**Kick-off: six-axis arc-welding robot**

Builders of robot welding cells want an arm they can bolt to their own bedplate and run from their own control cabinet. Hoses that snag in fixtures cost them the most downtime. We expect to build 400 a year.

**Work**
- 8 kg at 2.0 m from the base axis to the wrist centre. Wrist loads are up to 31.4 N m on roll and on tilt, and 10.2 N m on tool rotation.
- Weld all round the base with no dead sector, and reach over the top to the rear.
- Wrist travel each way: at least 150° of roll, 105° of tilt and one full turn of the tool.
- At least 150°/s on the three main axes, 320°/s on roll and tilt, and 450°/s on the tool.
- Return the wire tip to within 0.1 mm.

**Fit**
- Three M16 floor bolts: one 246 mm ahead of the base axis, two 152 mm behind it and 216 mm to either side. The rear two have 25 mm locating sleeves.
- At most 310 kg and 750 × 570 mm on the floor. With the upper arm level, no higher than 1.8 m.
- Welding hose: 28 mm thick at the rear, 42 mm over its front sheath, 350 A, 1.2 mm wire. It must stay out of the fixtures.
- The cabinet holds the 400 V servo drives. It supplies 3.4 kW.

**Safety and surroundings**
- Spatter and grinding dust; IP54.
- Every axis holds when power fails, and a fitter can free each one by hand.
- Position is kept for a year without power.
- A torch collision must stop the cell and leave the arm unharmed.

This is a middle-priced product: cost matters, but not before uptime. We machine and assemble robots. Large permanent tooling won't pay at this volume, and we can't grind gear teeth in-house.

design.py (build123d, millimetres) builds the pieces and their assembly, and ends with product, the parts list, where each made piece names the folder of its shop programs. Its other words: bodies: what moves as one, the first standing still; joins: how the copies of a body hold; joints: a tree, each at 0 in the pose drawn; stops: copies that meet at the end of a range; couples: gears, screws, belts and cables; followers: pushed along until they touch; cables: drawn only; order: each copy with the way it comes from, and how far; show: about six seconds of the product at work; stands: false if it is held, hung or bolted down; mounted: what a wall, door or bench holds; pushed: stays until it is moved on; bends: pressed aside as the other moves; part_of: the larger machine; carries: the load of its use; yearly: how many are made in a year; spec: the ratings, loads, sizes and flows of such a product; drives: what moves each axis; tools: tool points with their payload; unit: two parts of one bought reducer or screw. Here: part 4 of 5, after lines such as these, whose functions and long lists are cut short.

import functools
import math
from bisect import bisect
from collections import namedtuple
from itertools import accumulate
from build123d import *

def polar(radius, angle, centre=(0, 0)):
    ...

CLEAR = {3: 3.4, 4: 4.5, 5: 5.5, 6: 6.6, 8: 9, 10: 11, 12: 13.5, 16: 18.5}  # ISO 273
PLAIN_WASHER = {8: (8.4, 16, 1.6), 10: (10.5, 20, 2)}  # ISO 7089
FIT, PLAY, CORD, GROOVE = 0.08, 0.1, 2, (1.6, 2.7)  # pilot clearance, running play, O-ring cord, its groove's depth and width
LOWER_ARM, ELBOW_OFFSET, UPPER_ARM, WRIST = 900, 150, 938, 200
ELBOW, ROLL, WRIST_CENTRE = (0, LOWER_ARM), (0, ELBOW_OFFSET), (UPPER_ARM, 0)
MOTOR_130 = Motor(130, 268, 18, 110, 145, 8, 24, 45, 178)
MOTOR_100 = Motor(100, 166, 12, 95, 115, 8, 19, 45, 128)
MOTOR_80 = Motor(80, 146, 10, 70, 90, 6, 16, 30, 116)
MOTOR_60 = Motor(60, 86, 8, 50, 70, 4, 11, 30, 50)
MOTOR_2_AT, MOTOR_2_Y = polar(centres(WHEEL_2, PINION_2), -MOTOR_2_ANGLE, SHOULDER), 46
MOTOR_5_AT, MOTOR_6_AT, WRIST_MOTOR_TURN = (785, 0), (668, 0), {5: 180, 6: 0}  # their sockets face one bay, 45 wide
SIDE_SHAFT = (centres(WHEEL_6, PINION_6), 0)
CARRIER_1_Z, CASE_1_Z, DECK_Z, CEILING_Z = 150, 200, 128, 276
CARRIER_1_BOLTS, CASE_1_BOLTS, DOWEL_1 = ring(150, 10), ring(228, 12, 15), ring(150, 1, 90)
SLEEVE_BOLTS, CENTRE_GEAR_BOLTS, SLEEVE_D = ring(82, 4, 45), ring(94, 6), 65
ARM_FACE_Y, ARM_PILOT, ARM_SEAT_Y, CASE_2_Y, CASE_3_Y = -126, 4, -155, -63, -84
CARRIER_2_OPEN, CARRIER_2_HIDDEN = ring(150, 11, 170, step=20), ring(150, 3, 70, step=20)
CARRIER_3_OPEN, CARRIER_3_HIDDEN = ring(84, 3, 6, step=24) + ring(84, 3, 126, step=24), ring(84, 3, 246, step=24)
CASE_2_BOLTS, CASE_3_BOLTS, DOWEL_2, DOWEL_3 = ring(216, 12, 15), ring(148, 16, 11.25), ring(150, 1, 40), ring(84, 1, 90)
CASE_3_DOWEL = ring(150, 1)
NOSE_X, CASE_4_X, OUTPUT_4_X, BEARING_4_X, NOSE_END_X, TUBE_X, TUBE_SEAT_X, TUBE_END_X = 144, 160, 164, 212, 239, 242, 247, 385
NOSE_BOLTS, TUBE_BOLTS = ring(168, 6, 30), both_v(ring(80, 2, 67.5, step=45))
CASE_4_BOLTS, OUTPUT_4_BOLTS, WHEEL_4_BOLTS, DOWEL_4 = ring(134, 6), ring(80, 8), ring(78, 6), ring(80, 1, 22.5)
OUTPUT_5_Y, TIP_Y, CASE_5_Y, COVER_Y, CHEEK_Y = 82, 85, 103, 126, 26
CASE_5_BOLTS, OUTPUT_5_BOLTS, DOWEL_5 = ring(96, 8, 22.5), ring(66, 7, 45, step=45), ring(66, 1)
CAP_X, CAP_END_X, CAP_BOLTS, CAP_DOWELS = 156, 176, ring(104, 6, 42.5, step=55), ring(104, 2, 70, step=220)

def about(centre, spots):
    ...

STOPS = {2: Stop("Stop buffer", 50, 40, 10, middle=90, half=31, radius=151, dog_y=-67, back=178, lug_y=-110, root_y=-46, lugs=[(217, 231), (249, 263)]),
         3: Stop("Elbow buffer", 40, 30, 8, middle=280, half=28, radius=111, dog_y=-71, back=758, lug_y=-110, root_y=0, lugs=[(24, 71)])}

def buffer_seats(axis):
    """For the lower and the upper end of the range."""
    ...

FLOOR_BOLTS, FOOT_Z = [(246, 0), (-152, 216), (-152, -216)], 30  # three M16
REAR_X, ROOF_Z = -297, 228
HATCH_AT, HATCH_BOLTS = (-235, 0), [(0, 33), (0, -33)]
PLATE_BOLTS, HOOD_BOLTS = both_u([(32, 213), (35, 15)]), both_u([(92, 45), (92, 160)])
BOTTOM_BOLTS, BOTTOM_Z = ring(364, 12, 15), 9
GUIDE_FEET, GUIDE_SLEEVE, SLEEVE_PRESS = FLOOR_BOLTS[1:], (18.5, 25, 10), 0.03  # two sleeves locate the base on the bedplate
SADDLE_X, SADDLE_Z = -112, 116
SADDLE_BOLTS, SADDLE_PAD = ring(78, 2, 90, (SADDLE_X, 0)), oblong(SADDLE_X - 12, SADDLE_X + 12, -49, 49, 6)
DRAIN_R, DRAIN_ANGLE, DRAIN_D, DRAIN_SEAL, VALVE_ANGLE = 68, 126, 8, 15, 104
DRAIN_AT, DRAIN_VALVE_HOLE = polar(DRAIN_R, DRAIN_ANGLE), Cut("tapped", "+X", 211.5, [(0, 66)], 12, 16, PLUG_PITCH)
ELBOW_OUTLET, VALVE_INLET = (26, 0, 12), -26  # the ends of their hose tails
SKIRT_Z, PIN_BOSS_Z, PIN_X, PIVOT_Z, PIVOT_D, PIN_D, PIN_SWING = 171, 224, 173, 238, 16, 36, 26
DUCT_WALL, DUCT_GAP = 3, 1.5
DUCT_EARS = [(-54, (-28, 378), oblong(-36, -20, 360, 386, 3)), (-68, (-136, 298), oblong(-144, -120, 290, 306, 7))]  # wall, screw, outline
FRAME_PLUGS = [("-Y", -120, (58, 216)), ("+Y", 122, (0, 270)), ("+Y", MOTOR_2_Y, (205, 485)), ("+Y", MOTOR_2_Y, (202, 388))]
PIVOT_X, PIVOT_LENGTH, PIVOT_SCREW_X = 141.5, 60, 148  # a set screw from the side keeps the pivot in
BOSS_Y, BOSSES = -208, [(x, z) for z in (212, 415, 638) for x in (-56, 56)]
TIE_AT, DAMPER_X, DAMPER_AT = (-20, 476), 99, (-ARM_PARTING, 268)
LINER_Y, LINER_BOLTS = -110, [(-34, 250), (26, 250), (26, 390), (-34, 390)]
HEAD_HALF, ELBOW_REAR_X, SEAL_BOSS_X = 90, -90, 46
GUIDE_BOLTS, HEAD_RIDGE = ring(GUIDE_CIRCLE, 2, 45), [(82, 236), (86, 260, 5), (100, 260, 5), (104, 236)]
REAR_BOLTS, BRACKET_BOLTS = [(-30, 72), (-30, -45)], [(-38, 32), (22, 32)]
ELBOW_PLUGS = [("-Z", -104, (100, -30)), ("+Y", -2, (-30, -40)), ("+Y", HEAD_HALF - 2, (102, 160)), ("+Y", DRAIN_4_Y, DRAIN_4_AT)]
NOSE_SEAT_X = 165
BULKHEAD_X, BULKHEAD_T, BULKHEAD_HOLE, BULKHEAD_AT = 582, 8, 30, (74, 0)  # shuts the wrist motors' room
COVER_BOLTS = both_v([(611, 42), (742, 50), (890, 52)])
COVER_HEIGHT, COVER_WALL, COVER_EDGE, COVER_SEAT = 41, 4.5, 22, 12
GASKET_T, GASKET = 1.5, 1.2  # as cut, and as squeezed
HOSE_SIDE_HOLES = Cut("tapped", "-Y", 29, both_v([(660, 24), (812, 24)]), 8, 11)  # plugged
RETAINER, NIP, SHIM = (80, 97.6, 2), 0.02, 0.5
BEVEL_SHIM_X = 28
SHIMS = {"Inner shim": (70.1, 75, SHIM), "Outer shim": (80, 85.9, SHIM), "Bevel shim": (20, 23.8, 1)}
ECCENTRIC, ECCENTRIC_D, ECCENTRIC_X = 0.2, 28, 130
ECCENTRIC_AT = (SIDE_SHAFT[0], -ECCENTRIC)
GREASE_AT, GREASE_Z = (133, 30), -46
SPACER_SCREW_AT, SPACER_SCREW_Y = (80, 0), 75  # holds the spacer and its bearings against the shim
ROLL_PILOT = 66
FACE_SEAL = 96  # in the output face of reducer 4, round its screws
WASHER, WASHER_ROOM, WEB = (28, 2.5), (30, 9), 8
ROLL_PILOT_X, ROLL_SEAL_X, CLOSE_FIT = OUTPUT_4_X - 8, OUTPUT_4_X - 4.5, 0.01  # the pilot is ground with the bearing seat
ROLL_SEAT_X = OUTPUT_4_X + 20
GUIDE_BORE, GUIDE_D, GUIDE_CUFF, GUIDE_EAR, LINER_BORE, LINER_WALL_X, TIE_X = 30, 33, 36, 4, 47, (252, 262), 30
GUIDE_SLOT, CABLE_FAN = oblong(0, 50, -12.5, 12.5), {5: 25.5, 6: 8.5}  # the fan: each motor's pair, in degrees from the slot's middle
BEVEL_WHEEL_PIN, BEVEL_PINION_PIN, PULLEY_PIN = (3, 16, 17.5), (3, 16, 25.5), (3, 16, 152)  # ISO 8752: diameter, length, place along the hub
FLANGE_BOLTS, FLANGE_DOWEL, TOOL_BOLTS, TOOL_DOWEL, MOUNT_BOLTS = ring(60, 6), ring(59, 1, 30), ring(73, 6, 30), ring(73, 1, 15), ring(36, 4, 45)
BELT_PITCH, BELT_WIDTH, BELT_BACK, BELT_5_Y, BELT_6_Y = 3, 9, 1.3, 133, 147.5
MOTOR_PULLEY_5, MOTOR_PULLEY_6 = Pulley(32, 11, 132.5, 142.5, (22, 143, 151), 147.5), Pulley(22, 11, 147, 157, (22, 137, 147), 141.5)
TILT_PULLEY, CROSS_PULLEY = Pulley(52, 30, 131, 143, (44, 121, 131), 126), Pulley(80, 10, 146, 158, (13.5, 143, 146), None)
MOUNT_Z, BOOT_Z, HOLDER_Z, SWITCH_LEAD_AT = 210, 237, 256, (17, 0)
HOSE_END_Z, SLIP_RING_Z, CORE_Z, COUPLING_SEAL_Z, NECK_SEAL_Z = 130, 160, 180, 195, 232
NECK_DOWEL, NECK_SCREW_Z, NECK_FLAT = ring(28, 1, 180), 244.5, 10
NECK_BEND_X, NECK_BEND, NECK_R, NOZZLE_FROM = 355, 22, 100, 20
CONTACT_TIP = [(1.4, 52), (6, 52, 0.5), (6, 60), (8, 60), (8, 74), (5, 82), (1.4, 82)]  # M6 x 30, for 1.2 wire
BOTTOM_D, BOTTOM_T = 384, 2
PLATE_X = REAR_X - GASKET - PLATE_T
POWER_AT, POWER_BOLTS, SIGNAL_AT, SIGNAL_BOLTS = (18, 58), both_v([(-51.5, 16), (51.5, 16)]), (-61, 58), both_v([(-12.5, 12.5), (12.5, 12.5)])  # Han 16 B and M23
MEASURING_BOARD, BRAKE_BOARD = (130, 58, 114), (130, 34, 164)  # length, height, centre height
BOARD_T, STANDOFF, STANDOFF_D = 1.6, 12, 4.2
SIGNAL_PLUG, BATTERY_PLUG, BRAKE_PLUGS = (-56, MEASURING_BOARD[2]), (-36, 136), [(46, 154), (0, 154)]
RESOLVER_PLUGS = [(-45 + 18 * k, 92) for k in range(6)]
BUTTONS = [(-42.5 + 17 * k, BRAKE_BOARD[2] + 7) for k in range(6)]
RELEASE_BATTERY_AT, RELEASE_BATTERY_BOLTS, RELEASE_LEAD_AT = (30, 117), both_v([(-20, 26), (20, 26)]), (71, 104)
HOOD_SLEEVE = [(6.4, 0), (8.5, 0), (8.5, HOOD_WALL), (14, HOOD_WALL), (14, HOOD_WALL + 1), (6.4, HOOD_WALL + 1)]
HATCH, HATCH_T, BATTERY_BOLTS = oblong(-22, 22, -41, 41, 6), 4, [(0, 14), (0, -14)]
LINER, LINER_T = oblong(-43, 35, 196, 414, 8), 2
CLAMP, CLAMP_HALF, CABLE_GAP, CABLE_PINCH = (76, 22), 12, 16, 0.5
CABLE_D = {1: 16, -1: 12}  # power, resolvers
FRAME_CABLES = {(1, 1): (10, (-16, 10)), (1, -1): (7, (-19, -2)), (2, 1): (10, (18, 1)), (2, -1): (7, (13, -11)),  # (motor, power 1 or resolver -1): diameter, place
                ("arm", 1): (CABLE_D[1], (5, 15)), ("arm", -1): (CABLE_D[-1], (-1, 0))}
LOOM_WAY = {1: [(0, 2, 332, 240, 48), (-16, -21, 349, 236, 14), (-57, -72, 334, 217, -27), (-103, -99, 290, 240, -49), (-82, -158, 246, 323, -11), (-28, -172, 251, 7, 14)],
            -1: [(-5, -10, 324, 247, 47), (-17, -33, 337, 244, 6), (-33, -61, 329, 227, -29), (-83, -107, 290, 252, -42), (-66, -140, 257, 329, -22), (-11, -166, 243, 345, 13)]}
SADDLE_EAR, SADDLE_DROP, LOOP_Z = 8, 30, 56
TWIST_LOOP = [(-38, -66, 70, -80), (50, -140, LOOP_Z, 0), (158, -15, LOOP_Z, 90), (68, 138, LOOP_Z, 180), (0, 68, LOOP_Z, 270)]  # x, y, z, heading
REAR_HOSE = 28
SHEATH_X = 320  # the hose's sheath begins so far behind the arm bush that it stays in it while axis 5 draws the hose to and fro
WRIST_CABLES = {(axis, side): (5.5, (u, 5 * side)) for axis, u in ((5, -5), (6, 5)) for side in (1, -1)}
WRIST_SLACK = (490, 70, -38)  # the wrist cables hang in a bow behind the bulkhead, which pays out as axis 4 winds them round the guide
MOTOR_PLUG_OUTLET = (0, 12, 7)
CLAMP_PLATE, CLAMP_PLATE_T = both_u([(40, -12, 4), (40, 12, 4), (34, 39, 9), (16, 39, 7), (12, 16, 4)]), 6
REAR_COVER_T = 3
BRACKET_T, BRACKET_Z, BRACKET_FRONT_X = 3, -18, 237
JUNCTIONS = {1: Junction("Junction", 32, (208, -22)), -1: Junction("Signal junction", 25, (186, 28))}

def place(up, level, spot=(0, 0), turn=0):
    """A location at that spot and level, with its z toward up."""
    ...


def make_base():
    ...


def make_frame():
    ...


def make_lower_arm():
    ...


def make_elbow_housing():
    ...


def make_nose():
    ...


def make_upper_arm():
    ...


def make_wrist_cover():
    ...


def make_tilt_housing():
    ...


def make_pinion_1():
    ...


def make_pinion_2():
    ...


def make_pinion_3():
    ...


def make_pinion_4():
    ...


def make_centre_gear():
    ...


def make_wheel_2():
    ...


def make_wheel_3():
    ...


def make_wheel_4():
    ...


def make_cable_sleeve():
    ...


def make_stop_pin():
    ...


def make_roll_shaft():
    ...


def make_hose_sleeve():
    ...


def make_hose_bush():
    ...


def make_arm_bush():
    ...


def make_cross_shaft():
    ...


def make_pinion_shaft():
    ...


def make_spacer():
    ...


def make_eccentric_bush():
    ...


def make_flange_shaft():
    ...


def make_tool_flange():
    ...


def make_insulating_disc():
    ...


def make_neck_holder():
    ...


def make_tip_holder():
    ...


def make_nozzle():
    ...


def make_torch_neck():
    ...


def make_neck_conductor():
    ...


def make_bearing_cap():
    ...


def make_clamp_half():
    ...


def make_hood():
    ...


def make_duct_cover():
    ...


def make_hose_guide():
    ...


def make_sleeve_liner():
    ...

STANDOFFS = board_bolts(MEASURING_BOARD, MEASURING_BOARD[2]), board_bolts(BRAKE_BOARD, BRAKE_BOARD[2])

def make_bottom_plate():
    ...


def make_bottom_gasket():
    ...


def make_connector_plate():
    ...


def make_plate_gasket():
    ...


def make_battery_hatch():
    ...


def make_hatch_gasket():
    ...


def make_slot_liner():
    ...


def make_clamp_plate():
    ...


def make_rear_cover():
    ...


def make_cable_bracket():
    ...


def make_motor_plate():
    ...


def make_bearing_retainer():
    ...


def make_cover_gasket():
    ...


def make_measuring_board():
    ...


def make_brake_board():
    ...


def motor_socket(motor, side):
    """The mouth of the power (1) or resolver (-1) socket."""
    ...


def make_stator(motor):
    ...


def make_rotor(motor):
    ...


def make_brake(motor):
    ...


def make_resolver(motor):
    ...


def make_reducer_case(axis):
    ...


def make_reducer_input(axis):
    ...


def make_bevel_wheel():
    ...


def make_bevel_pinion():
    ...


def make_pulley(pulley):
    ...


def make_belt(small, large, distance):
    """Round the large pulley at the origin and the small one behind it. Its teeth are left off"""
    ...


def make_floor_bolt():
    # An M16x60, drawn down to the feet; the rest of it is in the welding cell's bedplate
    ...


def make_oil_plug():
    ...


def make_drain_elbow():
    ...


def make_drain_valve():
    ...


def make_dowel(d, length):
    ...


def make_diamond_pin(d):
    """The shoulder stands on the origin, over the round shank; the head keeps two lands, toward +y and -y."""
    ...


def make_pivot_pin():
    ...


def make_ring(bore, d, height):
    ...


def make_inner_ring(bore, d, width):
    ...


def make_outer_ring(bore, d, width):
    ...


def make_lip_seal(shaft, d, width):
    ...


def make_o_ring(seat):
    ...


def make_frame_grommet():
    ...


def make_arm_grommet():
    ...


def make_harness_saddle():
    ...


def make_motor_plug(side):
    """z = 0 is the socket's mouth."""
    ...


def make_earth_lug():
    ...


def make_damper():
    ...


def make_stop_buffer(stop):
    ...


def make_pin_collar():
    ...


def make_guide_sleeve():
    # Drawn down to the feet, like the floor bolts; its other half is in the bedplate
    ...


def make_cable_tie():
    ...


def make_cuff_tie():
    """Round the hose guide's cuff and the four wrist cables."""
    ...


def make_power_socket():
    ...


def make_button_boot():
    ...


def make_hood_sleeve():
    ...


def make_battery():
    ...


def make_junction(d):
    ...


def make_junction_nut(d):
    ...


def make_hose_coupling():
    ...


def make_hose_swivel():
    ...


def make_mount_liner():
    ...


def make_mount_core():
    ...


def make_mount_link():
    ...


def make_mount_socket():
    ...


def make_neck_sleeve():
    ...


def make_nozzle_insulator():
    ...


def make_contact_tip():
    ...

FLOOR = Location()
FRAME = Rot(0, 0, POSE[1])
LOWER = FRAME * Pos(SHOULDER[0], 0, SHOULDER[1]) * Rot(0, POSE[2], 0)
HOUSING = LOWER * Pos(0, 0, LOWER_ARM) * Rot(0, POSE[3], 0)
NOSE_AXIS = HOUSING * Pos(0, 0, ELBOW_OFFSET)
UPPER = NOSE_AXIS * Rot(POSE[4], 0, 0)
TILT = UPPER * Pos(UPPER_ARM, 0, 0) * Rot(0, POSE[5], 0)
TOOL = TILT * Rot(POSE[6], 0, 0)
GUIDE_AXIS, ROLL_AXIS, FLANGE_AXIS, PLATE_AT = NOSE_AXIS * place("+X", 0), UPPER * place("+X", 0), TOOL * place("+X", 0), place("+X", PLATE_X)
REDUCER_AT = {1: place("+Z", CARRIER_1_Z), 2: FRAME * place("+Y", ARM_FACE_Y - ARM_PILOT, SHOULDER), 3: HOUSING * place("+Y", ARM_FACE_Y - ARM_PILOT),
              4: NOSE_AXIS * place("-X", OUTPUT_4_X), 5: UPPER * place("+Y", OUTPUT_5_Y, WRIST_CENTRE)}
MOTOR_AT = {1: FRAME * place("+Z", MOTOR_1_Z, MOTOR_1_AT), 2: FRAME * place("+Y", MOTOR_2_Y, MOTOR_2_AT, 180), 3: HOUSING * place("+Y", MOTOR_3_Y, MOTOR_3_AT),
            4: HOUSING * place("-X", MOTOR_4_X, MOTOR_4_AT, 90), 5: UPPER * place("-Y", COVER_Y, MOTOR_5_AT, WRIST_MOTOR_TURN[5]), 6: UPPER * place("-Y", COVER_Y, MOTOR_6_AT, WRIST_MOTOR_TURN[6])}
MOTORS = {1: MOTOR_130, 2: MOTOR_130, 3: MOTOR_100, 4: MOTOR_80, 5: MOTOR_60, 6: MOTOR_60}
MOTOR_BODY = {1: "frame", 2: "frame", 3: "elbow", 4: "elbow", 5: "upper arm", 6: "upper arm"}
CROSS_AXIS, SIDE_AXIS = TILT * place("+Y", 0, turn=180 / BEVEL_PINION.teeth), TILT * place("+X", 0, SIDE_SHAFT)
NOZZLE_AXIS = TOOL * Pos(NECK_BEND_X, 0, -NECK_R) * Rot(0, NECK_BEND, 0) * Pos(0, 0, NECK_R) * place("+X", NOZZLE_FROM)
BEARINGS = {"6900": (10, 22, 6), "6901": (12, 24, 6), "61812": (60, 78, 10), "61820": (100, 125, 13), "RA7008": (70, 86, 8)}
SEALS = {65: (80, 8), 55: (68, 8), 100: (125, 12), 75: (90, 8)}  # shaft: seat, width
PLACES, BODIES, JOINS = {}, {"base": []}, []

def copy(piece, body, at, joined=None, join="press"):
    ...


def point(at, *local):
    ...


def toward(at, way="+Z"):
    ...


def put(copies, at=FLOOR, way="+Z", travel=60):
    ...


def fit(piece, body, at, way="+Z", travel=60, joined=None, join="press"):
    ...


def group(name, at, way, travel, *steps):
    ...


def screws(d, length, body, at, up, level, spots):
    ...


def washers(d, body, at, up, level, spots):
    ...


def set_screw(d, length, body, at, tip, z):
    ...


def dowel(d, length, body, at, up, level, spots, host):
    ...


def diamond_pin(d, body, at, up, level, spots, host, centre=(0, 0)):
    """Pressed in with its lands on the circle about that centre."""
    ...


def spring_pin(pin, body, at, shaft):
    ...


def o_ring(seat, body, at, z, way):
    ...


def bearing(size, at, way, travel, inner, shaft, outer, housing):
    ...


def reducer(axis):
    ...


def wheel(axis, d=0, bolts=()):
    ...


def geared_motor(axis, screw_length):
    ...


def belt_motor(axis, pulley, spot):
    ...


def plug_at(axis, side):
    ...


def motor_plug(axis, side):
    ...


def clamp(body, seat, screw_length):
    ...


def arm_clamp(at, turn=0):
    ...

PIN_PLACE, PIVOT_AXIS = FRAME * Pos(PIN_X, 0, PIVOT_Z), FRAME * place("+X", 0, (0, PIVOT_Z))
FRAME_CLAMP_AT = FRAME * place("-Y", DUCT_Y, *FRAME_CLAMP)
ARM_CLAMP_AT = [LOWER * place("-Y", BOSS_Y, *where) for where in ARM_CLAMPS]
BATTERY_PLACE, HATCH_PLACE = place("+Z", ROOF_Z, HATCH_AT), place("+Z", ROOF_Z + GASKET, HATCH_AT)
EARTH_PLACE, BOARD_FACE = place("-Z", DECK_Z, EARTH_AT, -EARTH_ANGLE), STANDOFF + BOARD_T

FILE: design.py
DRAIN_PLACE, VALVE_PLACE = place("-Z", DECK_Z, DRAIN_AT, -90), Rot(0, 0, VALVE_ANGLE) * place("+X", DRAIN_VALVE_HOLE.level, *DRAIN_VALVE_HOLE.spots)

# The base is built up on a stand that is open below. All screws are class 12.9 (8.8 in aluminium) and go in with medium threadlocker,
# which also seals the few tapped holes that go through. The tilt housing is packed with grease; its two joint faces get flange sealant.
AXIS_1_STEPS = [
    fit("Base", "base", FLOOR),
    diamond_pin(8, "base", FLOOR, "+Z", CARRIER_1_Z, DOWEL_1, "Base"),
    put([copy("Guide sleeve", "base", place("+Z", 0, spot), "Base") for spot in GUIDE_FEET], FLOOR, "-Z", 20),
    o_ring(DRAIN_SEAL, "base", Pos(DRAIN_AT), CARRIER_1_Z - GROOVE[0] + CORD / 2, "+Z"),
    *group("frame", FLOOR, "+Z", 100,
           fit("Frame", "frame", FRAME),
           fit("Lip seal 65", "frame", place("-Z", CEILING_Z + 8), travel=130, joined="Frame"),
           *group("reducer 1", FLOOR, "-Z", 130, reducer(1), o_ring(204, "frame", REDUCER_AT[1], 54, "+Z"), *wheel(1, 5, CENTRE_GEAR_BOLTS)),
           screws(10, 45, "frame", REDUCER_AT[1], "-Z", 22, CASE_1_BOLTS),
           *group("stop pin", FRAME, "-Z", 60, fit("Stop pin", "stop pin", PIN_PLACE), fit("Pin collar", "stop pin", PIN_PLACE, joined="Stop pin")),
           fit("Pivot pin", "frame", PIVOT_AXIS * Pos(0, 0, PIVOT_X), travel=65),
           set_screw(5, 8, "frame", PIVOT_AXIS, PIVOT_D / 2, PIVOT_SCREW_X) | {"travel": 50}),
    screws(12, 40, "base", FLOOR, "-Z", DECK_Z, CARRIER_1_BOLTS),
    *group("cable sleeve", FLOOR, "-Z", 300, fit("Cable sleeve", "base", FLOOR), o_ring(SLEEVE_D, "base", FLOOR, 160, "+Z")),
    screws(5, 12, "base", FLOOR, "-Z", DECK_Z - 5, SLEEVE_BOLTS),
    fit("Drain elbow", "base", DRAIN_PLACE, travel=140),
    fit("Drain valve", "base", VALVE_PLACE, travel=40),
    *geared_motor(1, 30)]
AXIS_2_STEPS = [
    *group("reducer 2", FRAME, "-Y", 110, reducer(2), o_ring(196, "frame", REDUCER_AT[2], 73, "+Z"), *wheel(2)),
    screws(10, 50, "frame", REDUCER_AT[2], "-Z", 33, CASE_2_BOLTS),
    *geared_motor(2, 30),
    *[fit("Oil plug", "frame", FRAME * place(*plug), travel=30) for plug in FRAME_PLUGS],
    *group("lower arm", FRAME, "-Y", 80,
           fit("Lower arm", "lower arm", LOWER),
           diamond_pin(8, "lower arm", LOWER, "+Y", ARM_FACE_Y - ARM_PILOT, DOWEL_2, "Lower arm"),
           diamond_pin(8, "lower arm", LOWER, "+Y", ARM_FACE_Y - ARM_PILOT, about(ELBOW, DOWEL_3), "Lower arm", ELBOW),
           fit("Slot liner", "lower arm", LOWER * place("-Y", LINER_Y + LINER_T), "-Z"),
           screws(5, 12, "lower arm", LOWER, "+Y", LINER_Y + LINER_T, LINER_BOLTS),
           *[fit(stop.buffer, "lower arm", LOWER * seat, travel=30) for axis, stop in STOPS.items() for seat in buffer_seats(axis)],
           fit("Damper", "lower arm", LOWER * place("+X", DAMPER_X, DAMPER_AT)),
           screws(8, 16, "lower arm", LOWER, "+X", DAMPER_X + 4, [DAMPER_AT])),
    screws(10, 40, "lower arm", LOWER, "-Y", ARM_SEAT_Y, CARRIER_2_OPEN),
    screws(10, 40, "lower arm", LOWER, "-Y", ARM_SEAT_Y + 5, CARRIER_2_HIDDEN)]
ELBOW_STEPS = [
    *group("elbow", HOUSING, "+Y", 80,
           fit("Elbow housing", "elbow", HOUSING),
           diamond_pin(8, "elbow", HOUSING, "-Y", CASE_3_Y, CASE_3_DOWEL, "Elbow housing"),
           *group("reducer 3", HOUSING, "-Y", 90, reducer(3), o_ring(130, "elbow", REDUCER_AT[3], 52, "+Z"), *wheel(3)),
           screws(6, 40, "elbow", REDUCER_AT[3], "-Z", 22, CASE_3_BOLTS),
           *group("nose", HOUSING, "+X", 120,
                  fit("Nose", "elbow", NOSE_AXIS * place("+X", 0)),
                  *group("reducer 4", HOUSING, "-X", 120, reducer(4), o_ring(150, "elbow", REDUCER_AT[4], 12, "-Z"), o_ring(150, "elbow", REDUCER_AT[4], 27, "+Z"),
                         o_ring(FACE_SEAL, "upper arm", REDUCER_AT[4], GROOVE[0] - CORD / 2, "-Z"),
                         *group("roll shaft", ROLL_AXIS, "+Z", 140, fit("Roll shaft", "upper arm", ROLL_AXIS), o_ring(ROLL_PILOT, "upper arm", ROLL_AXIS, ROLL_SEAL_X, "-Z"),
                                fit("Hose sleeve", "upper arm", ROLL_AXIS, travel=220, joined="Roll shaft"),
                                diamond_pin(8, "upper arm", ROLL_AXIS, "-Z", OUTPUT_4_X, DOWEL_4, "Roll shaft"),
                                diamond_pin(8, "upper arm", ROLL_AXIS, "+Z", TUBE_SEAT_X, DOWEL_4, "Roll shaft")),
                         screws(6, 30, "upper arm", ROLL_AXIS, "+Z", ROLL_SEAT_X, OUTPUT_4_BOLTS) | {"travel": 100}),
                  bearing("61820", ROLL_AXIS * Pos(0, 0, BEARING_4_X), "+Z", 60, "upper arm", "Roll shaft", "elbow", "Nose"),
                  screws(6, 50, "elbow", REDUCER_AT[4], "+Z", 44, CASE_4_BOLTS),  # tightened crosswise while the shaft is turned
                  *wheel(4, 4, WHEEL_4_BOLTS),
                  fit("Lip seal 100", "elbow", NOSE_AXIS * place("-X", NOSE_END_X - 1), "-Z", joined="Nose")),
           washers(8, "elbow", NOSE_AXIS, "+X", NOSE_SEAT_X, NOSE_BOLTS),
           screws(8, 40, "elbow", NOSE_AXIS, "+X", NOSE_SEAT_X + PLAIN_WASHER[8][2], NOSE_BOLTS) | {"travel": 120},
           fit("Lip seal 55", "elbow", NOSE_AXIS * place("+X", SEAL_BOSS_X), "-Z", joined="Elbow housing"),
           *geared_motor(3, 25),
           *geared_motor(4, 20),
           *[fit("Oil plug", "elbow", HOUSING * place(*plug), travel=30) for plug in ELBOW_PLUGS],
           fit("Cable bracket", "elbow", HOUSING * Pos(0, 0, BRACKET_Z), "-Z", 140),
           screws(6, 12, "elbow", HOUSING, "+X", NOSE_X + BRACKET_T, BRACKET_BOLTS),
           put([copy(j.name, "elbow", HOUSING * place("+Z", BRACKET_Z + BRACKET_T, j.at)) for j in JUNCTIONS.values()], HOUSING, travel=35),
           put([copy(j.name + " nut", "elbow", HOUSING * place("-Z", BRACKET_Z, j.at)) for j in JUNCTIONS.values()], HOUSING, "-Z")),
    screws(8, 40, "lower arm", LOWER, "-Y", ARM_SEAT_Y, about(ELBOW, CARRIER_3_OPEN)),
    screws(8, 30, "lower arm", LOWER, "-Y", ARM_SEAT_Y + 5, about(ELBOW, CARRIER_3_HIDDEN))]

TILT_STEPS = group(
    "tilt housing", TILT, "-Y", 80,
    fit("Tilt housing", "tilt", TILT),
    dowel(4, 8, "tilt", TILT, "+Y", OUTPUT_5_Y, DOWEL_5, "Tilt housing"),
    dowel(4, 8, "tilt", TILT, "+X", CAP_X, CAP_DOWELS[:1], "Tilt housing"),
    fit("Hose bush", "tilt", TILT * place("+X", 108), joined="Tilt housing"),
    {"put": [copy("Bevel wheel", "side shaft", SIDE_AXIS)], "path": [toward(TILT, (-6, 0, 0)), toward(TILT, (0, 70, 0))]},
    fit("Bevel shim", "tilt", SIDE_AXIS * Pos(0, 0, BEVEL_SHIM_X), travel=160),
    *group("side shaft", SIDE_AXIS, "+Z", 160,
           fit("Pinion shaft", "side shaft", SIDE_AXIS),
           bearing("6901", SIDE_AXIS * Pos(0, 0, ECCENTRIC_X), "-Z", 140, "side shaft", "Pinion shaft", "tilt", "Eccentric bush"),
           fit("Eccentric bush", "tilt", TILT * place("+X", 0, ECCENTRIC_AT), "-Z", 140, "Tilt housing", "glue"),  # slow retaining compound, which cures once it is set
           fit("Spacer", "tilt", SIDE_AXIS, "-Z", 140),
           bearing("6901", SIDE_AXIS * Pos(0, 0, 29), "-Z", 40, "side shaft", "Pinion shaft", "tilt", "Tilt housing")),
    spring_pin(BEVEL_WHEEL_PIN, "side shaft", SIDE_AXIS, "Pinion shaft"),
    set_screw(5, 8, "tilt", SIDE_AXIS, 12 - FIT / 2, SPACER_SCREW_AT[0]),
    screws(5, 8, "tilt", TILT, "-Z", GREASE_Z, [GREASE_AT]),
    # The flange shaft is pressed into its bearing on the bench, with the inner ring on a tubular anvil. Grease keeps the retainer on the cap.
    *group("bearing cap", FLANGE_AXIS, "+Z", 60, fit("Bearing cap", "tilt", TILT * place("+X", 0)),
           diamond_pin(4, "tilt", TILT, "-X", CAP_X, CAP_DOWELS[1:], "Bearing cap", CAP_DOWELS[0]),
           fit("Outer shim", "tilt", TILT * place("+X", CAP_X + 8), "-Z", 30),
           bearing("RA7008", FLANGE_AXIS * Pos(0, 0, CAP_X), "-Z", 30, "flange", "Flange shaft", "tilt", "Bearing cap"),
           fit("Bearing retainer", "tilt", TILT * place("+X", CAP_X - RETAINER[2]), "-Z", 30),
           *group("flange shaft", FLANGE_AXIS, "-Z", 60, fit("Flange shaft", "flange", FLANGE_AXIS),
                  dowel(4, 8, "flange", FLANGE_AXIS, "+Z", 181, FLANGE_DOWEL, "Flange shaft"),
                  bearing("61812", FLANGE_AXIS * Pos(0, 0, 118), "-Z", 30, "flange", "Flange shaft", "tilt", "Tilt housing"))),
    screws(4, 25, "tilt", TILT, "+X", CAP_END_X - 5, CAP_BOLTS),
    fit("Lip seal 75", "tilt", TILT * place("-X", CAP_END_X), "-Z", joined="Bearing cap"),
    fit("Inner shim", "flange", FLANGE_AXIS * Pos(0, 0, CAP_X + 8)),
    *group("tool flange", FLANGE_AXIS, "+Z", 60, fit("Tool flange", "flange", FLANGE_AXIS), dowel(4, 8, "flange", FLANGE_AXIS, "+Z", WRIST, TOOL_DOWEL, "Tool flange")),
    screws(5, 20, "flange", FLANGE_AXIS, "+Z", WRIST - 6, FLANGE_BOLTS))
UPPER_ARM_STEPS = [
    *group("upper arm", UPPER, "+X", 60,
           fit("Upper arm", "upper arm", UPPER),
           fit("Arm bush", "upper arm", UPPER * place("+X", TUBE_END_X), "-Z", 160, "Upper arm", "snap"),
           {"put": [copy("Arm grommet", "upper arm", UPPER * place("+X", BULKHEAD_X, BULKHEAD_AT), "Upper arm")], "path": [toward(UPPER, (75, 0, 0)), toward(UPPER, (0, 90, 0))]},
           put([copy("Set screw M8x8", "upper arm", UPPER * place("-Y", HOSE_SIDE_HOLES.level, spot)) for spot in HOSE_SIDE_HOLES.spots], UPPER, "-Y", 130),
           *group("reducer 5", UPPER, "+Y", 80, reducer(5),
                  bearing("6900", CROSS_AXIS * Pos(0, 0, 137), "+Z", 30, "cross shaft", "Cross shaft", "input 5", "Reducer 5 input"),
                  *group("cross shaft", CROSS_AXIS, "-Z", 100,
                         fit("Cross shaft", "cross shaft", CROSS_AXIS),
                         bearing("6900", CROSS_AXIS * Pos(0, 0, 84), "-Z", 30, "cross shaft", "Cross shaft", "tilt", "Reducer 5 output"),
                         fit("Bevel pinion", "cross shaft", CROSS_AXIS * Pos(0, 0, SIDE_SHAFT[0]), "-Z"),
                         spring_pin(BEVEL_PINION_PIN, "cross shaft", CROSS_AXIS * Pos(0, 0, SIDE_SHAFT[0]), "Cross shaft")),
                  fit("Pulley 52 teeth", "input 5", UPPER * place("+Y", 0, WRIST_CENTRE)),
                  set_screw(4, 6, "input 5", UPPER * place("+Y", 0, WRIST_CENTRE), 14.5, TILT_PULLEY.screw_at),
                  fit("Pulley 80 teeth", "cross shaft", CROSS_AXIS),
                  spring_pin(PULLEY_PIN, "cross shaft", CROSS_AXIS, "Cross shaft") | {"travel": 60}),
           screws(5, 20, "upper arm", REDUCER_AT[5], "+Z", 32, CASE_5_BOLTS),
           *belt_motor(5, MOTOR_PULLEY_5, MOTOR_5_AT),
           *belt_motor(6, MOTOR_PULLEY_6, MOTOR_6_AT),
           *[motor_plug(axis, side) for axis, side in WRIST_CABLES],
           {"put": [copy("Belt 5", "upper arm", UPPER * place("+Y", BELT_5_Y, WRIST_CENTRE))], "in_place": "wound"},
           {"put": [copy("Belt 6", "upper arm", UPPER * place("+Y", BELT_6_Y, WRIST_CENTRE))], "in_place": "wound"},
           fit("Cover gasket", "upper arm", UPPER * place("+Y", COVER_Y)),
           fit("Wrist cover", "upper arm", UPPER * place("+Y", COVER_Y + GASKET)),
           screws(4, 20, "upper arm", UPPER, "+Y", COVER_Y + GASKET + COVER_SEAT, COVER_BOLTS)),
    washers(10, "upper arm", UPPER, "+X", TUBE_END_X, TUBE_BOLTS) | {"travel": 20},
    screws(10, 160, "upper arm", UPPER, "+X", TUBE_END_X + PLAIN_WASHER[10][2], TUBE_BOLTS),
    *TILT_STEPS,
    screws(5, 60, "tilt", TILT, "-Y", CHEEK_Y + 6, OUTPUT_5_BOLTS)]
HARNESS_STEPS = [
    {"put": [copy("Frame grommet", "frame", FRAME * Pos(0, 0, CEILING_Z + 8), "Frame")], "path": [toward(FRAME, (0, 0, 9)), toward(FRAME, (0, 130, 0))]},
    *clamp("frame", FRAME_CLAMP_AT * Rot(0, 0, 180), 35),
    fit("Duct cover", "frame", FRAME, "-Y", 140),
    *[screws(5, 12, "frame", FRAME, "-Y", wall - DUCT_WALL, [spot]) for wall, spot, _ in DUCT_EARS],
    *arm_clamp(ARM_CLAMP_AT[0]), *arm_clamp(ARM_CLAMP_AT[1], 180),
    fit("Cable tie", "lower arm", LOWER * place("-Y", BOSS_Y, TIE_AT)),
    screws(6, 12, "lower arm", LOWER, "-Y", BOSS_Y - 3, [TIE_AT]),
    fit("Sleeve liner", "upper arm", ROLL_AXIS, "-Z", 230, "Hose sleeve", "glue"),
    fit("Hose guide", "elbow", GUIDE_AXIS, "-Z", 230),
    screws(5, 16, "elbow", GUIDE_AXIS, "-Z", SEAL_BOSS_X - GUIDE_EAR, GUIDE_BOLTS),
    fit("Cuff tie", "elbow", GUIDE_AXIS * Pos(0, 0, TIE_X), "-Z", 40, "Hose guide", "tie"),
    fit("Rear cover", "elbow", HOUSING * place("+X", ELBOW_REAR_X - REAR_COVER_T), "-Z", 170),
    screws(6, 12, "elbow", HOUSING, "-X", ELBOW_REAR_X - REAR_COVER_T, REAR_BOLTS),
    fit("Plate gasket", "base", place("+X", REAR_X - GASKET), "-Z"),
    *group("connector plate", FLOOR, "-X", 60,
           fit("Connector plate", "base", PLATE_AT),
           put([copy("Standoff", "base", PLATE_AT * Pos(spot), "Connector plate") for spot in sum(STANDOFFS, [])], PLATE_AT, "-Z"),
           fit("Power socket", "base", PLATE_AT * place("-Z", 0, POWER_AT)),
           screws(4, 10, "base", PLATE_AT, "-Z", -5, about(POWER_AT, POWER_BOLTS)),
           fit("Signal socket", "base", PLATE_AT * place("-Z", 0, SIGNAL_AT)),
           screws(3, 8, "base", PLATE_AT, "-Z", -3, about(SIGNAL_AT, SIGNAL_BOLTS)),
           fit("Release battery", "base", PLATE_AT * place("-Z", 0, RELEASE_BATTERY_AT)),
           screws(4, 10, "base", PLATE_AT, "-Z", -5, about(RELEASE_BATTERY_AT, RELEASE_BATTERY_BOLTS)),
           fit("Measuring board", "base", PLATE_AT * Pos(0, MEASURING_BOARD[2], STANDOFF)),
           screws(3, 6, "base", PLATE_AT, "+Z", BOARD_FACE, STANDOFFS[0]),
           *group("brake board", PLATE_AT, "+Z", 60,
                  fit("Brake board", "base", PLATE_AT * Pos(0, BRAKE_BOARD[2], BOARD_FACE) * Rot(0, 180, 0)),
                  put([copy("Release button", "base", PLATE_AT * place("-Z", STANDOFF, spot), "Brake board", "solder") for spot in BUTTONS], PLATE_AT, "-Z"),
                  put([copy("Button boot", "base", PLATE_AT * place("-Z", STANDOFF, spot)) for spot in BUTTONS], PLATE_AT, "-Z")),
           screws(3, 6, "base", PLATE_AT, "+Z", BOARD_FACE, STANDOFFS[1])),
    screws(6, 12, "base", FLOOR, "-X", PLATE_X, PLATE_BOLTS),
    fit("Hood", "base", FLOOR, "-X"),
    put([copy("Hood sleeve", "base", place("-X", PLATE_X, spot)) for spot in HOOD_BOLTS], FLOOR, "-X", 110),
    screws(6, 20, "base", FLOOR, "-X", PLATE_X - HOOD_SLEEVE[-1][1], HOOD_BOLTS),
    *group("battery", FLOOR, "+Z", 70, fit("Battery", "base", BATTERY_PLACE), fit("Hatch gasket", "base", BATTERY_PLACE), fit("Battery hatch", "base", HATCH_PLACE),
           screws(3, 12, "base", HATCH_PLACE, "+Z", HATCH_T, BATTERY_BOLTS)),
    screws(4, 10, "base", HATCH_PLACE, "+Z", HATCH_T, HATCH_BOLTS),
    fit("Harness saddle", "base", Pos(SADDLE_X, 0, SADDLE_Z), "-Z", 130),
    screws(6, 16, "base", FLOOR, "-Z", SADDLE_Z - SADDLE_EAR, SADDLE_BOLTS),
    fit("Earth lug", "base", EARTH_PLACE, travel=130),
    screws(5, 8, "base", EARTH_PLACE, "+Z", 1, [(0, 0)]),
    fit("Bottom gasket", "base", place("-Z", BOTTOM_Z)),
    fit("Bottom plate", "base", place("-Z", BOTTOM_Z - GASKET)),
    screws(5, 12, "base", FLOOR, "-Z", BOTTOM_Z - GASKET - BOTTOM_T, BOTTOM_BOLTS),
    *[fit(piece, "base", place("+Z", z, spot), travel=200) for spot in FLOOR_BOLTS for piece, z in (("Floor washer", FOOT_Z), ("Floor bolt", FOOT_Z + 3))]]
TORCH_STEPS = [
    *group("torch mount", FLANGE_AXIS, "+Z", 70,
           put([copy(part, "flange", FLANGE_AXIS) for part in ("Torch mount", "Torch boot", "Mount liner", "Mount core", "Mount link", "Mount socket", "Socket liner")]),
           o_ring(15, "flange", FLANGE_AXIS, NECK_SEAL_Z, "+Z"),
           fit("Insulating disc", "flange", FLANGE_AXIS, "-Z"),
           screws(4, 16, "flange", FLANGE_AXIS, "-Z", 202, MOUNT_BOLTS),
           *group("hose coupling", FLANGE_AXIS, "-Z", 60,
                  put([copy(part, body, FLANGE_AXIS) for part, body in (("Hose coupling", "flange"), ("Slip ring", "flange"), ("Hose swivel", "hose end"), ("Swivel boot", "hose end"))]),
                  o_ring(12, "flange", FLANGE_AXIS, COUPLING_SEAL_Z, "+Z"))),
    screws(4, 12, "flange", FLANGE_AXIS, "+Z", 205, TOOL_BOLTS),
    # Each straight tube is silver-brazed to its holder, pickled, plated, rinsed and dried on its own. Only then do the sleeve and the outer tube go over the conductor,
    # and the three are bent cold as one, so that the sleeve meets neither flame nor bath. They are drawn bent throughout
    *group("torch neck", FLANGE_AXIS, "+Z", 50,
           fit("Neck conductor", "flange", TOOL),
           fit("Tip holder", "flange", NOZZLE_AXIS, joined="Neck conductor", join="solder"),
           {"group": "outer tube", "steps": [fit("Torch neck", "flange", TOOL), fit("Neck holder", "flange", FLANGE_AXIS, "-Z", 100, "Torch neck", "solder")]},
           {"put": [copy("Neck sleeve", "flange", TOOL)], "along": "Neck conductor-1"},
           {"put": ["@outer tube"], "along": "Neck sleeve-1"},
           dowel(3, 8, "flange", FLANGE_AXIS, "-Z", HOLDER_Z, NECK_DOWEL, "Neck holder")),
    set_screw(6, 20, "flange", FLANGE_AXIS, NECK_FLAT, NECK_SCREW_Z),
    fit("Contact tip", "flange", NOZZLE_AXIS),
    fit("Nozzle insulator", "flange", NOZZLE_AXIS),
    fit("Nozzle", "flange", NOZZLE_AXIS)]
ORDER = AXIS_1_STEPS + AXIS_2_STEPS + ELBOW_STEPS + UPPER_ARM_STEPS + HARNESS_STEPS + TORCH_STEPS


# ================================================================ cable ways
def cable(d, finish, *legs):
    """Each leg is (body, frame, points); a point may carry its direction as a fourth item."""
    stops = [(body, Vector(point(at, *p[:3])), toward(at, p[3]) if p[3:] else None) for body, at, points in legs for p in points]
    through = []
    for k, (body, here, way) in enumerate(stops):
        sides = [here - stops[k - 1][1]] * (k > 0) + [stops[(k + 1) % len(stops)][1] - here] * (k < len(stops) - 1)
        way = Vector(way) if way else sum((side / side.length ** 2 for side in sides), Vector())
        through.append([body, [round(v, 1) for v in here], [round(v, 3) for v in way.normalized()]])
    return {"d": d, "finish": finish, "through": through}


def from_base(side, socket_y, plug, load):
    """From the power socket (1) or the measuring board (-1) through the saddle, round the drum in a free loop, and up through axis 1."""
    y, (u, v) = socket_y if side > 0 else RESOLVER_PLUGS[plug - 1][0], FRAME_CABLES[load, side][1]
    start = (PLATE_X + 20, y, POWER_AT[1], "+X") if side > 0 else (PLATE_X + BOARD_FACE + 1, y, RESOLVER_PLUGS[0][1], "+X")
    saddle = [(SADDLE_X + x, u, SADDLE_Z - SADDLE_DROP + v, "+X") for x in (-14, 14)]
    loop = [(*polar(u, heading + 90, spot), z + v, (*polar(1, heading), 0)) for *spot, z, heading in TWIST_LOOP]
    return ("base", FLOOR, [start, *saddle, *loop]), ("frame", FRAME, [(u, v, 122, "+Z"), (u, v, 296, "+Z")])


def to_motor(axis, side):
    return MOTOR_BODY[axis], MOTOR_AT[axis], [(*motor_socket(MOTORS[axis], side), "-X")]


def through_clamp(body, seat, height, side):
    return body, seat, [(side * CABLE_GAP / 2, v * CLAMP[1] / 2, height + CLAMP_HALF, "+Y") for v in (-1, 1)]


def arm_cable(side):
    x, junction = side * (CABLE_GAP - 1) / 2, JUNCTIONS[side].at
    arch = (junction[0] - 2, junction[1] - 3.2 * CABLE_D[side], BRACKET_Z + 39 + 3.1 * CABLE_D[side], "+Y")
    return cable(CABLE_D[side], "black rubber", *from_base(side, 26, 4, "arm"),
                 ("frame", FRAME, [(*spot, toward(Rot(0, 0, heading) * Rot(0, -climb, 0), "+X")) for *spot, heading, climb in LOOM_WAY[side]]),
                 through_clamp("frame", FRAME_CLAMP_AT, 0, -side),
                 ("lower arm", LOWER, [(-57 - x / 2, -216 + x, -112 + x / 2), (-18, -252 + x, -58), (x / 2 - 2, -260 + x, 30)]),
                 through_clamp("lower arm", ARM_CLAMP_AT[0], CLAMP_PLATE_T, side),
                 ("lower arm", LOWER, [(x + 4, -224, 220), (x + 15, -218, 350), (x + 3.5, -218, TIE_AT[1]), (x - 31, -219, 620), (x - 27, -228, 712)]),
                 through_clamp("lower arm", ARM_CLAMP_AT[1] * Rot(0, 0, 180), CLAMP_PLATE_T, side),
                 ("elbow", HOUSING, [(76, -262, -34 - x), (142 + x, -230, 18 - x), (186 + 1.6 * x, -140, 58), arch, (*junction, BRACKET_Z + 39, "-Z")]))


def from_junction(axis, side, *points):
    """Each motor's cable has its own hole in the junction's gland."""
    x, y = polar(7, {3: 270, 4: 0, 5: 90, 6: 180}[axis], JUNCTIONS[side].at)
    return "elbow", HOUSING, [(x, y, BRACKET_Z - 27, "-Z"), (x - 6, y + 30, BRACKET_Z - {3: 68, 4: 60, 5: 52, 6: 58}[axis], (-0.2, 1, 0)), *points]


def wrist_cable(axis, side):
    """From the junction to the tie on the guide's cuff, through the ring gap of axis 4, a slack bow and the bulkhead's grommet, and round the rear motor to its plug."""
    d, (u, v) = WRIST_CABLES[axis, side]
    (y, k), (cuff_y, j) = (polar(circle / 2, side * CABLE_FAN[axis]) for circle in ((GUIDE_D + LINER_BORE) / 2, GUIDE_CUFF + d))
    lane, up = BULKHEAD_AT[0] + u, side if axis == 6 else -side
    bow = Vector(WRIST_SLACK) + (Vector(0, 2 * u, v) if axis == 6 else Vector(0, u + v, 0))
    plug = plug_at(axis, side)
    turn_x = point(UPPER.inverse() * plug, *MOTOR_PLUG_OUTLET)[0] - 18
    return cable(d, "light grey plastic",
                 from_junction(axis, side, (176, 90, -48), (160, 82 + j, -8), (120, 62 + j, 12), (55, 30 + j, 14), (12 - j, 13, 45), (-8 - j, 13, 100, (0, 0.1, 1)),
                               (2 - j / 2, cuff_y + 1, 136 + j, (1, 0.2, 1)), (TIE_X + 5, cuff_y, ELBOW_OFFSET + j, "+X"), (SEAL_BOSS_X + 10, y, ELBOW_OFFSET + k, "+X")),
                 ("upper arm", UPPER, [(264, y, k, "+X"), (335, 42, k), (410, 60 + u, k), (*bow, "+X"), *[(BULKHEAD_X + x, lane, abs(v) * up, "+X") for x in (-6, 12)], (640, lane, 39 * up, "+X"), (turn_x, lane, 39 * up, "+X")]),
                 ("upper arm", plug, [(*MOTOR_PLUG_OUTLET, "-Y")]))


CABLES = [
    *[cable(FRAME_CABLES[1, side][0], "light grey plastic", *from_base(side, -4, 1, 1),
            ("frame", FRAME, [(-22, 3 + 9 * side, 380), (-25, 16 * side, 458, "+Z")]), to_motor(1, side)) for side in (1, -1)],
    *[cable(FRAME_CABLES[2, side][0], "light grey plastic", *from_base(side, 44, 2, 2),
            ("frame", FRAME, [(*FRAME_CABLES[2, side][1], 325, "+Z"), (7 + 7 * side, 56, 382 + 4 * side, "+Y"), (2, 188, MOTOR_2_AT[1] + 18 * side, "+Y")]), to_motor(2, side)) for side in (1, -1)],
    arm_cable(1), arm_cable(-1),
    *[cable(8, "grey plastic", from_junction(3, side, (182, 96, -68 - 10 * side)), to_motor(3, side)) for side in (1, -1)],
    *[cable(7, "grey plastic", from_junction(4, side, (184, 98, -48), (164, 102 - 5 * side, -6), (120, 98 - 5 * side, 13), (30, 88 - 5 * side, 11), (-22, 68 - 11 * side, -2)), to_motor(4, side)) for side in (1, -1)],
    *[wrist_cable(axis, side) for axis in (5, 6) for side in (1, -1)],
    cable(6, "grey plastic", ("base", PLATE_AT, [(*SIGNAL_AT, 14, "+Z"), (-58, 86, 44), (*SIGNAL_PLUG, BOARD_FACE + 1, "-Z")])),
    cable(7, "grey plastic", ("base", PLATE_AT, [(50, POWER_AT[1] + 8, 20, "+Z"), (48, 110, 62), (*BRAKE_PLUGS[0], BOARD_FACE + 1, "-Z")])),
    cable(7, "grey plastic", ("base", PLATE_AT, [(*BRAKE_PLUGS[1], BOARD_FACE + 1, "+Z"), (-18, 112, 62), (-16, POWER_AT[1] + 8, 20, "-Z")])),
    cable(4, "grey plastic", ("base", PLATE_AT, [(*RELEASE_LEAD_AT, 0, "+Z"), (64, 135, 42), (57, 166, BOARD_FACE + 1, "-Z")])),  # from the release battery to the brake board
    *[cable(4, "grey plastic", ("base", PLATE_AT, [(*RESOLVER_PLUGS[axis - 1], BOARD_FACE + 1, "+Z"), (RESOLVER_PLUGS[3][0], 83, 80)])) for axis in (3, 5, 6)],  # tails of the arm's resolver cable
    cable(4, "green plastic", ("base", PLATE_AT, [(12, POWER_AT[1] - 12, 20, "+Z"), (48, 48, 120), (52, 88, 192)]), ("base", EARTH_PLACE, [(16, 0, 2.8, "-X")])),  # earth, 4 mm2
    cable(12, "black rubber", ("base", DRAIN_PLACE, [(*ELBOW_OUTLET, "+X")]), ("base", VALVE_PLACE, [(0, 0, VALVE_INLET, "+Z")])),  # the drain hose falls all the way
    # The battery's lead lies in a loop, so that the battery lifts out with its hatch.
    *[cable(1.6, finish, ("base", BATTERY_PLACE, [(0, pole - 10, -58, "-Z")]),
            ("base", PLATE_AT * Pos(pole, pole), [(-22, 118, 72), (-66, 112, 68), (-74, 150, 56), (-46, 148, 42), (*BATTERY_PLUG, BOARD_FACE + 1, "-Z")]))
      for pole, finish in ((-1, "red plastic"), (1, "black plastic"))],
    # The hose slides in its guide and the two bushes, and is drawn out forward with the torch mount.
    cable(REAR_HOSE, "dark grey rubber", ("elbow", NOSE_AXIS, [(-106, -7, -12), (0, 0, 0, "+X"), (LINER_WALL_X[1], 0, 0, "+X")]), ("upper arm", UPPER, [(SHEATH_X + 2, 0, 0, "+X")])),
    cable(42, "black rubber", ("upper arm", UPPER, [(SHEATH_X, 0, 0, "+X"), (400, 0, 0, "+X"), (520, 0, 9), (687, 0, 25), (800, 0, 18), (885, 0, -8)]), ("tilt", TILT, [(104, 0, 0, "+X")]), ("hose end", TOOL, [(HOSE_END_Z, 0, 0, "+X")])),
    cable(3, "grey plastic", ("flange", FLANGE_AXIS, [(*SWITCH_LEAD_AT, SLIP_RING_Z, "+Z"), (*SWITCH_LEAD_AT, MOUNT_Z - 4, "+Z")])),  # the collision switch's pair
    # The hose's spiral liner leads the wire on to the contact tip; the gas flows round it.
    cable(4, "steel", ("flange", TOOL, [(HOSE_END_Z, 0, 0, "+X"), (NECK_BEND_X, 0, 0, "+X")]), ("flange", NOZZLE_AXIS, [(0, 0, -NOZZLE_FROM, "+Z"), (0, 0, CONTACT_TIP[0][1], "+Z")]))]

if __name__ == "__main__":
    assembly = Compound(children=[
        PLACES["Base"][0] * make_base(),  # Base-1
        PLACES["Frame"][0] * make_frame(),  # Frame-1
        PLACES["Lower arm"][0] * make_lower_arm(),  # Lower arm-1
        PLACES["Elbow housing"][0] * make_elbow_housing(),  # Elbow housing-1
        PLACES["Nose"][0] * make_nose(),  # Nose-1
        PLACES["Upper arm"][0] * make_upper_arm(),  # Upper arm-1
        PLACES["Wrist cover"][0] * make_wrist_cover(),  # Wrist cover-1
        PLACES["Tilt housing"][0] * make_tilt_housing(),  # Tilt housing-1
        PLACES["Bearing cap"][0] * make_bearing_cap(),  # Bearing cap-1
        *(PLACES["Clamp half"] * make_clamp_half()),  # Clamp half
        PLACES["Pinion 1"][0] * make_pinion_1(),  # Pinion 1-1
        PLACES["Pinion 2"][0] * make_pinion_2(),  # Pinion 2-1
        PLACES["Pinion 3"][0] * make_pinion_3(),  # Pinion 3-1
        PLACES["Pinion 4"][0] * make_pinion_4(),  # Pinion 4-1
        PLACES["Centre gear"][0] * make_centre_gear(),  # Centre gear-1
        PLACES["Wheel 2"][0] * make_wheel_2(),  # Wheel 2-1
        PLACES["Wheel 3"][0] * make_wheel_3(),  # Wheel 3-1
        PLACES["Wheel 4"][0] * make_wheel_4(),  # Wheel 4-1
        PLACES["Pinion shaft"][0] * make_pinion_shaft(),  # Pinion shaft-1
        PLACES["Flange shaft"][0] * make_flange_shaft(),  # Flange shaft-1
        PLACES["Cross shaft"][0] * make_cross_shaft(),  # Cross shaft-1
        PLACES["Roll shaft"][0] * make_roll_shaft(),  # Roll shaft-1
        PLACES["Cable sleeve"][0] * make_cable_sleeve(),  # Cable sleeve-1
        PLACES["Hose sleeve"][0] * make_hose_sleeve(),  # Hose sleeve-1
        PLACES["Spacer"][0] * make_spacer(),  # Spacer-1
        PLACES["Eccentric bush"][0] * make_eccentric_bush(),  # Eccentric bush-1
        PLACES["Stop pin"][0] * make_stop_pin(),  # Stop pin-1
        PLACES["Tool flange"][0] * make_tool_flange(),  # Tool flange-1
        PLACES["Bottom plate"][0] * make_bottom_plate(),  # Bottom plate-1
        PLACES["Bearing retainer"][0] * make_bearing_retainer(),  # Bearing retainer-1
        PLACES["Rear cover"][0] * make_rear_cover(),  # Rear cover-1
        PLACES["Cable bracket"][0] * make_cable_bracket(),  # Cable bracket-1
        PLACES["Battery hatch"][0] * make_battery_hatch(),  # Battery hatch-1
        PLACES["Connector plate"][0] * make_connector_plate(),  # Connector plate-1
        *(PLACES["Clamp plate"] * make_clamp_plate()),  # Clamp plate
        *(PLACES["Motor plate"] * make_motor_plate()),  # Motor plate
        PLACES["Bottom gasket"][0] * make_bottom_gasket(),  # Bottom gasket-1
        PLACES["Plate gasket"][0] * make_plate_gasket(),  # Plate gasket-1
        PLACES["Hatch gasket"][0] * make_hatch_gasket(),  # Hatch gasket-1
        PLACES["Cover gasket"][0] * make_cover_gasket(),  # Cover gasket-1
        PLACES["Hose bush"][0] * make_hose_bush(),  # Hose bush-1
        PLACES["Arm bush"][0] * make_arm_bush(),  # Arm bush-1
        PLACES["Slot liner"][0] * make_slot_liner(),  # Slot liner-1
        PLACES["Insulating disc"][0] * make_insulating_disc(),  # Insulating disc-1
        PLACES["Hood"][0] * make_hood(),  # Hood-1
        PLACES["Duct cover"][0] * make_duct_cover(),  # Duct cover-1
        PLACES["Hose guide"][0] * make_hose_guide(),  # Hose guide-1
        PLACES["Sleeve liner"][0] * make_sleeve_liner(),  # Sleeve liner-1
        PLACES["Neck holder"][0] * make_neck_holder(),  # Neck holder-1
        PLACES["Tip holder"][0] * make_tip_holder(),  # Tip holder-1
        PLACES["Torch neck"][0] * make_torch_neck(),  # Torch neck-1
        PLACES["Neck conductor"][0] * make_neck_conductor(),  # Neck conductor-1
        PLACES["Nozzle"][0] * make_nozzle(),  # Nozzle-1
        PLACES["Measuring board"][0] * make_measuring_board(),  # Measuring board-1
        PLACES["Brake board"][0] * make_brake_board(),  # Brake board-1
        PLACES["Arm grommet"][0] * make_arm_grommet(),  # Arm grommet-1
        PLACES["Battery"][0] * make_battery(),  # Battery-1
        *(PLACES["Bearing 6900 inner ring"] * make_inner_ring(*BEARINGS["6900"])),  # Bearing 6900 inner ring
        *(PLACES["Bearing 6900 outer ring"] * make_outer_ring(*BEARINGS["6900"])),  # Bearing 6900 outer ring
        *(PLACES["Bearing 6901 inner ring"] * make_inner_ring(*BEARINGS["6901"])),  # Bearing 6901 inner ring
        *(PLACES["Bearing 6901 outer ring"] * make_outer_ring(*BEARINGS["6901"])),  # Bearing 6901 outer ring
        PLACES["Bearing 61812 inner ring"][0] * make_inner_ring(*BEARINGS["61812"]),  # Bearing 61812 inner ring-1
        PLACES["Bearing 61812 outer ring"][0] * make_outer_ring(*BEARINGS["61812"]),  # Bearing 61812 outer ring-1
        PLACES["Bearing 61820 inner ring"][0] * make_inner_ring(*BEARINGS["61820"]),  # Bearing 61820 inner ring-1
        PLACES["Bearing 61820 outer ring"][0] * make_outer_ring(*BEARINGS["61820"]),  # Bearing 61820 outer ring-1
        PLACES["Bearing RA7008 inner ring"][0] * make_inner_ring(*BEARINGS["RA7008"]),  # Bearing RA7008 inner ring-1
        PLACES["Bearing RA7008 outer ring"][0] * make_outer_ring(*BEARINGS["RA7008"]),  # Bearing RA7008 outer ring-1
        PLACES["Belt 5"][0] * make_belt(MOTOR_PULLEY_5, TILT_PULLEY, UPPER_ARM - MOTOR_5_AT[0]),  # Belt 5-1

        PLACES["Belt 6"][0] * make_belt(MOTOR_PULLEY_6, CROSS_PULLEY, UPPER_ARM - MOTOR_6_AT[0]),  # Belt 6-1
        PLACES["Bevel pinion"][0] * make_bevel_pinion(),  # Bevel pinion-1
        PLACES["Bevel shim"][0] * make_ring(*SHIMS["Bevel shim"]),  # Bevel shim-1
        PLACES["Bevel wheel"][0] * make_bevel_wheel(),  # Bevel wheel-1
        *(PLACES["Button boot"] * make_button_boot()),  # Button boot
        PLACES["Cable tie"][0] * make_cable_tie(),  # Cable tie-1
        PLACES["Contact tip"][0] * make_contact_tip(),  # Contact tip-1
        PLACES["Cuff tie"][0] * make_cuff_tie(),  # Cuff tie-1
        PLACES["Damper"][0] * make_damper(),  # Damper-1
        PLACES["Diamond pin 4"][0] * make_diamond_pin(4),  # Diamond pin 4-1
        *(PLACES["Diamond pin 8"] * make_diamond_pin(8)),  # Diamond pin 8
        PLACES["Dowel 3x8"][0] * make_dowel(3, 8),  # Dowel 3x8-1
        *(PLACES["Dowel 4x8"] * make_dowel(4, 8)),  # Dowel 4x8
        PLACES["Drain elbow"][0] * make_drain_elbow(),  # Drain elbow-1
        PLACES["Drain valve"][0] * make_drain_valve(),  # Drain valve-1
        PLACES["Earth lug"][0] * make_earth_lug(),  # Earth lug-1
        *(PLACES["Elbow buffer"] * make_stop_buffer(STOPS[3])),  # Elbow buffer
        *(PLACES["End washer"] * make_ring(CLEAR[6], *WASHER)),  # End washer
        *(PLACES["Floor bolt"] * make_floor_bolt()),  # Floor bolt
        *(PLACES["Floor washer"] * make_ring(17, 30, 3)),  # Floor washer
        PLACES["Frame grommet"][0] * make_frame_grommet(),  # Frame grommet-1
        *(PLACES["Guide sleeve"] * make_guide_sleeve()),  # Guide sleeve
        PLACES["Harness saddle"][0] * make_harness_saddle(),  # Harness saddle-1
        *(PLACES["Hood sleeve"] * make_hood_sleeve()),  # Hood sleeve
        PLACES["Hose coupling"][0] * make_hose_coupling(),  # Hose coupling-1
        PLACES["Hose swivel"][0] * make_hose_swivel(),  # Hose swivel-1
        PLACES["Inner shim"][0] * make_ring(*SHIMS["Inner shim"]),  # Inner shim-1
        PLACES["Junction"][0] * make_junction(JUNCTIONS[1].d),  # Junction-1
        PLACES["Junction nut"][0] * make_junction_nut(JUNCTIONS[1].d),  # Junction nut-1
        PLACES["Lip seal 55"][0] * make_lip_seal(55, *SEALS[55]),  # Lip seal 55-1
        PLACES["Lip seal 65"][0] * make_lip_seal(65, *SEALS[65]),  # Lip seal 65-1
        PLACES["Lip seal 75"][0] * make_lip_seal(75, *SEALS[75]),  # Lip seal 75-1
        PLACES["Lip seal 100"][0] * make_lip_seal(100, *SEALS[100]),  # Lip seal 100-1
        *(PLACES["Motor 60 brake"] * make_brake(MOTOR_60)),  # Motor 60 brake
        *(PLACES["Motor 60 resolver"] * make_resolver(MOTOR_60)),  # Motor 60 resolver
        *(PLACES["Motor 60 rotor"] * make_rotor(MOTOR_60)),  # Motor 60 rotor
        *(PLACES["Motor 60 stator"] * make_stator(MOTOR_60)),  # Motor 60 stator
        PLACES["Motor 80 brake"][0] * make_brake(MOTOR_80),  # Motor 80 brake-1
        PLACES["Motor 80 resolver"][0] * make_resolver(MOTOR_80),  # Motor 80 resolver-1
        PLACES["Motor 80 rotor"][0] * make_rotor(MOTOR_80),  # Motor 80 rotor-1
        PLACES["Motor 80 stator"][0] * make_stator(MOTOR_80),  # Motor 80 stator-1
        PLACES["Motor 100 brake"][0] * make_brake(MOTOR_100),  # Motor 100 brake-1
        PLACES["Motor 100 resolver"][0] * make_resolver(MOTOR_100),  # Motor 100 resolver-1
        PLACES["Motor 100 rotor"][0] * make_rotor(MOTOR_100),  # Motor 100 rotor-1
        PLACES["Motor 100 stator"][0] * make_stator(MOTOR_100),  # Motor 100 stator-1
        *(PLACES["Motor 130 brake"] * make_brake(MOTOR_130)),  # Motor 130 brake
        *(PLACES["Motor 130 resolver"] * make_resolver(MOTOR_130)),  # Motor 130 resolver
        *(PLACES["Motor 130 rotor"] * make_rotor(MOTOR_130)),  # Motor 130 rotor
        *(PLACES["Motor 130 stator"] * make_stator(MOTOR_130)),  # Motor 130 stator
        *(PLACES["Motor plug"] * make_motor_plug(1)),  # Motor plug
        PLACES["Mount core"][0] * make_mount_core(),  # Mount core-1
        PLACES["Mount liner"][0] * make_mount_liner(),  # Mount liner-1
        PLACES["Mount link"][0] * make_mount_link(),  # Mount link-1
        PLACES["Mount socket"][0] * make_mount_socket(),  # Mount socket-1
        PLACES["Neck sleeve"][0] * make_neck_sleeve(),  # Neck sleeve-1
        PLACES["Nozzle insulator"][0] * make_nozzle_insulator(),  # Nozzle insulator-1
        PLACES["O-ring 12"][0] * make_o_ring(12),  # O-ring 12-1
        *(PLACES["O-ring 15"] * make_o_ring(15)),  # O-ring 15
        PLACES["O-ring 65"][0] * make_o_ring(65),  # O-ring 65-1
        PLACES["O-ring 66"][0] * make_o_ring(66),  # O-ring 66-1
        PLACES["O-ring 70"][0] * make_o_ring(70),  # O-ring 70-1
        PLACES["O-ring 95"][0] * make_o_ring(95),  # O-ring 95-1
        PLACES["O-ring 96"][0] * make_o_ring(96),  # O-ring 96-1
        *(PLACES["O-ring 110"] * make_o_ring(110)),  # O-ring 110
        PLACES["O-ring 130"][0] * make_o_ring(130),  # O-ring 130-1
        *(PLACES["O-ring 150"] * make_o_ring(150)),  # O-ring 150
        PLACES["O-ring 196"][0] * make_o_ring(196),  # O-ring 196-1
        PLACES["O-ring 204"][0] * make_o_ring(204),  # O-ring 204-1
        *(PLACES["Oil plug"] * make_oil_plug()),  # Oil plug
        PLACES["Outer shim"][0] * make_ring(*SHIMS["Outer shim"]),  # Outer shim-1
        PLACES["Pin collar"][0] * make_pin_collar(),  # Pin collar-1
        PLACES["Pivot pin"][0] * make_pivot_pin(),  # Pivot pin-1
        PLACES["Power socket"][0] * make_power_socket(),  # Power socket-1
        PLACES["Pulley 22 teeth"][0] * make_pulley(MOTOR_PULLEY_6),  # Pulley 22 teeth-1
        PLACES["Pulley 32 teeth"][0] * make_pulley(MOTOR_PULLEY_5),  # Pulley 32 teeth-1
        PLACES["Pulley 52 teeth"][0] * make_pulley(TILT_PULLEY),  # Pulley 52 teeth-1
        PLACES["Pulley 80 teeth"][0] * make_pulley(CROSS_PULLEY),  # Pulley 80 teeth-1
        PLACES["Reducer 1 case"][0] * make_reducer_case(1),  # Reducer 1 case-1
        PLACES["Reducer 1 input"][0] * make_reducer_input(1),  # Reducer 1 input-1
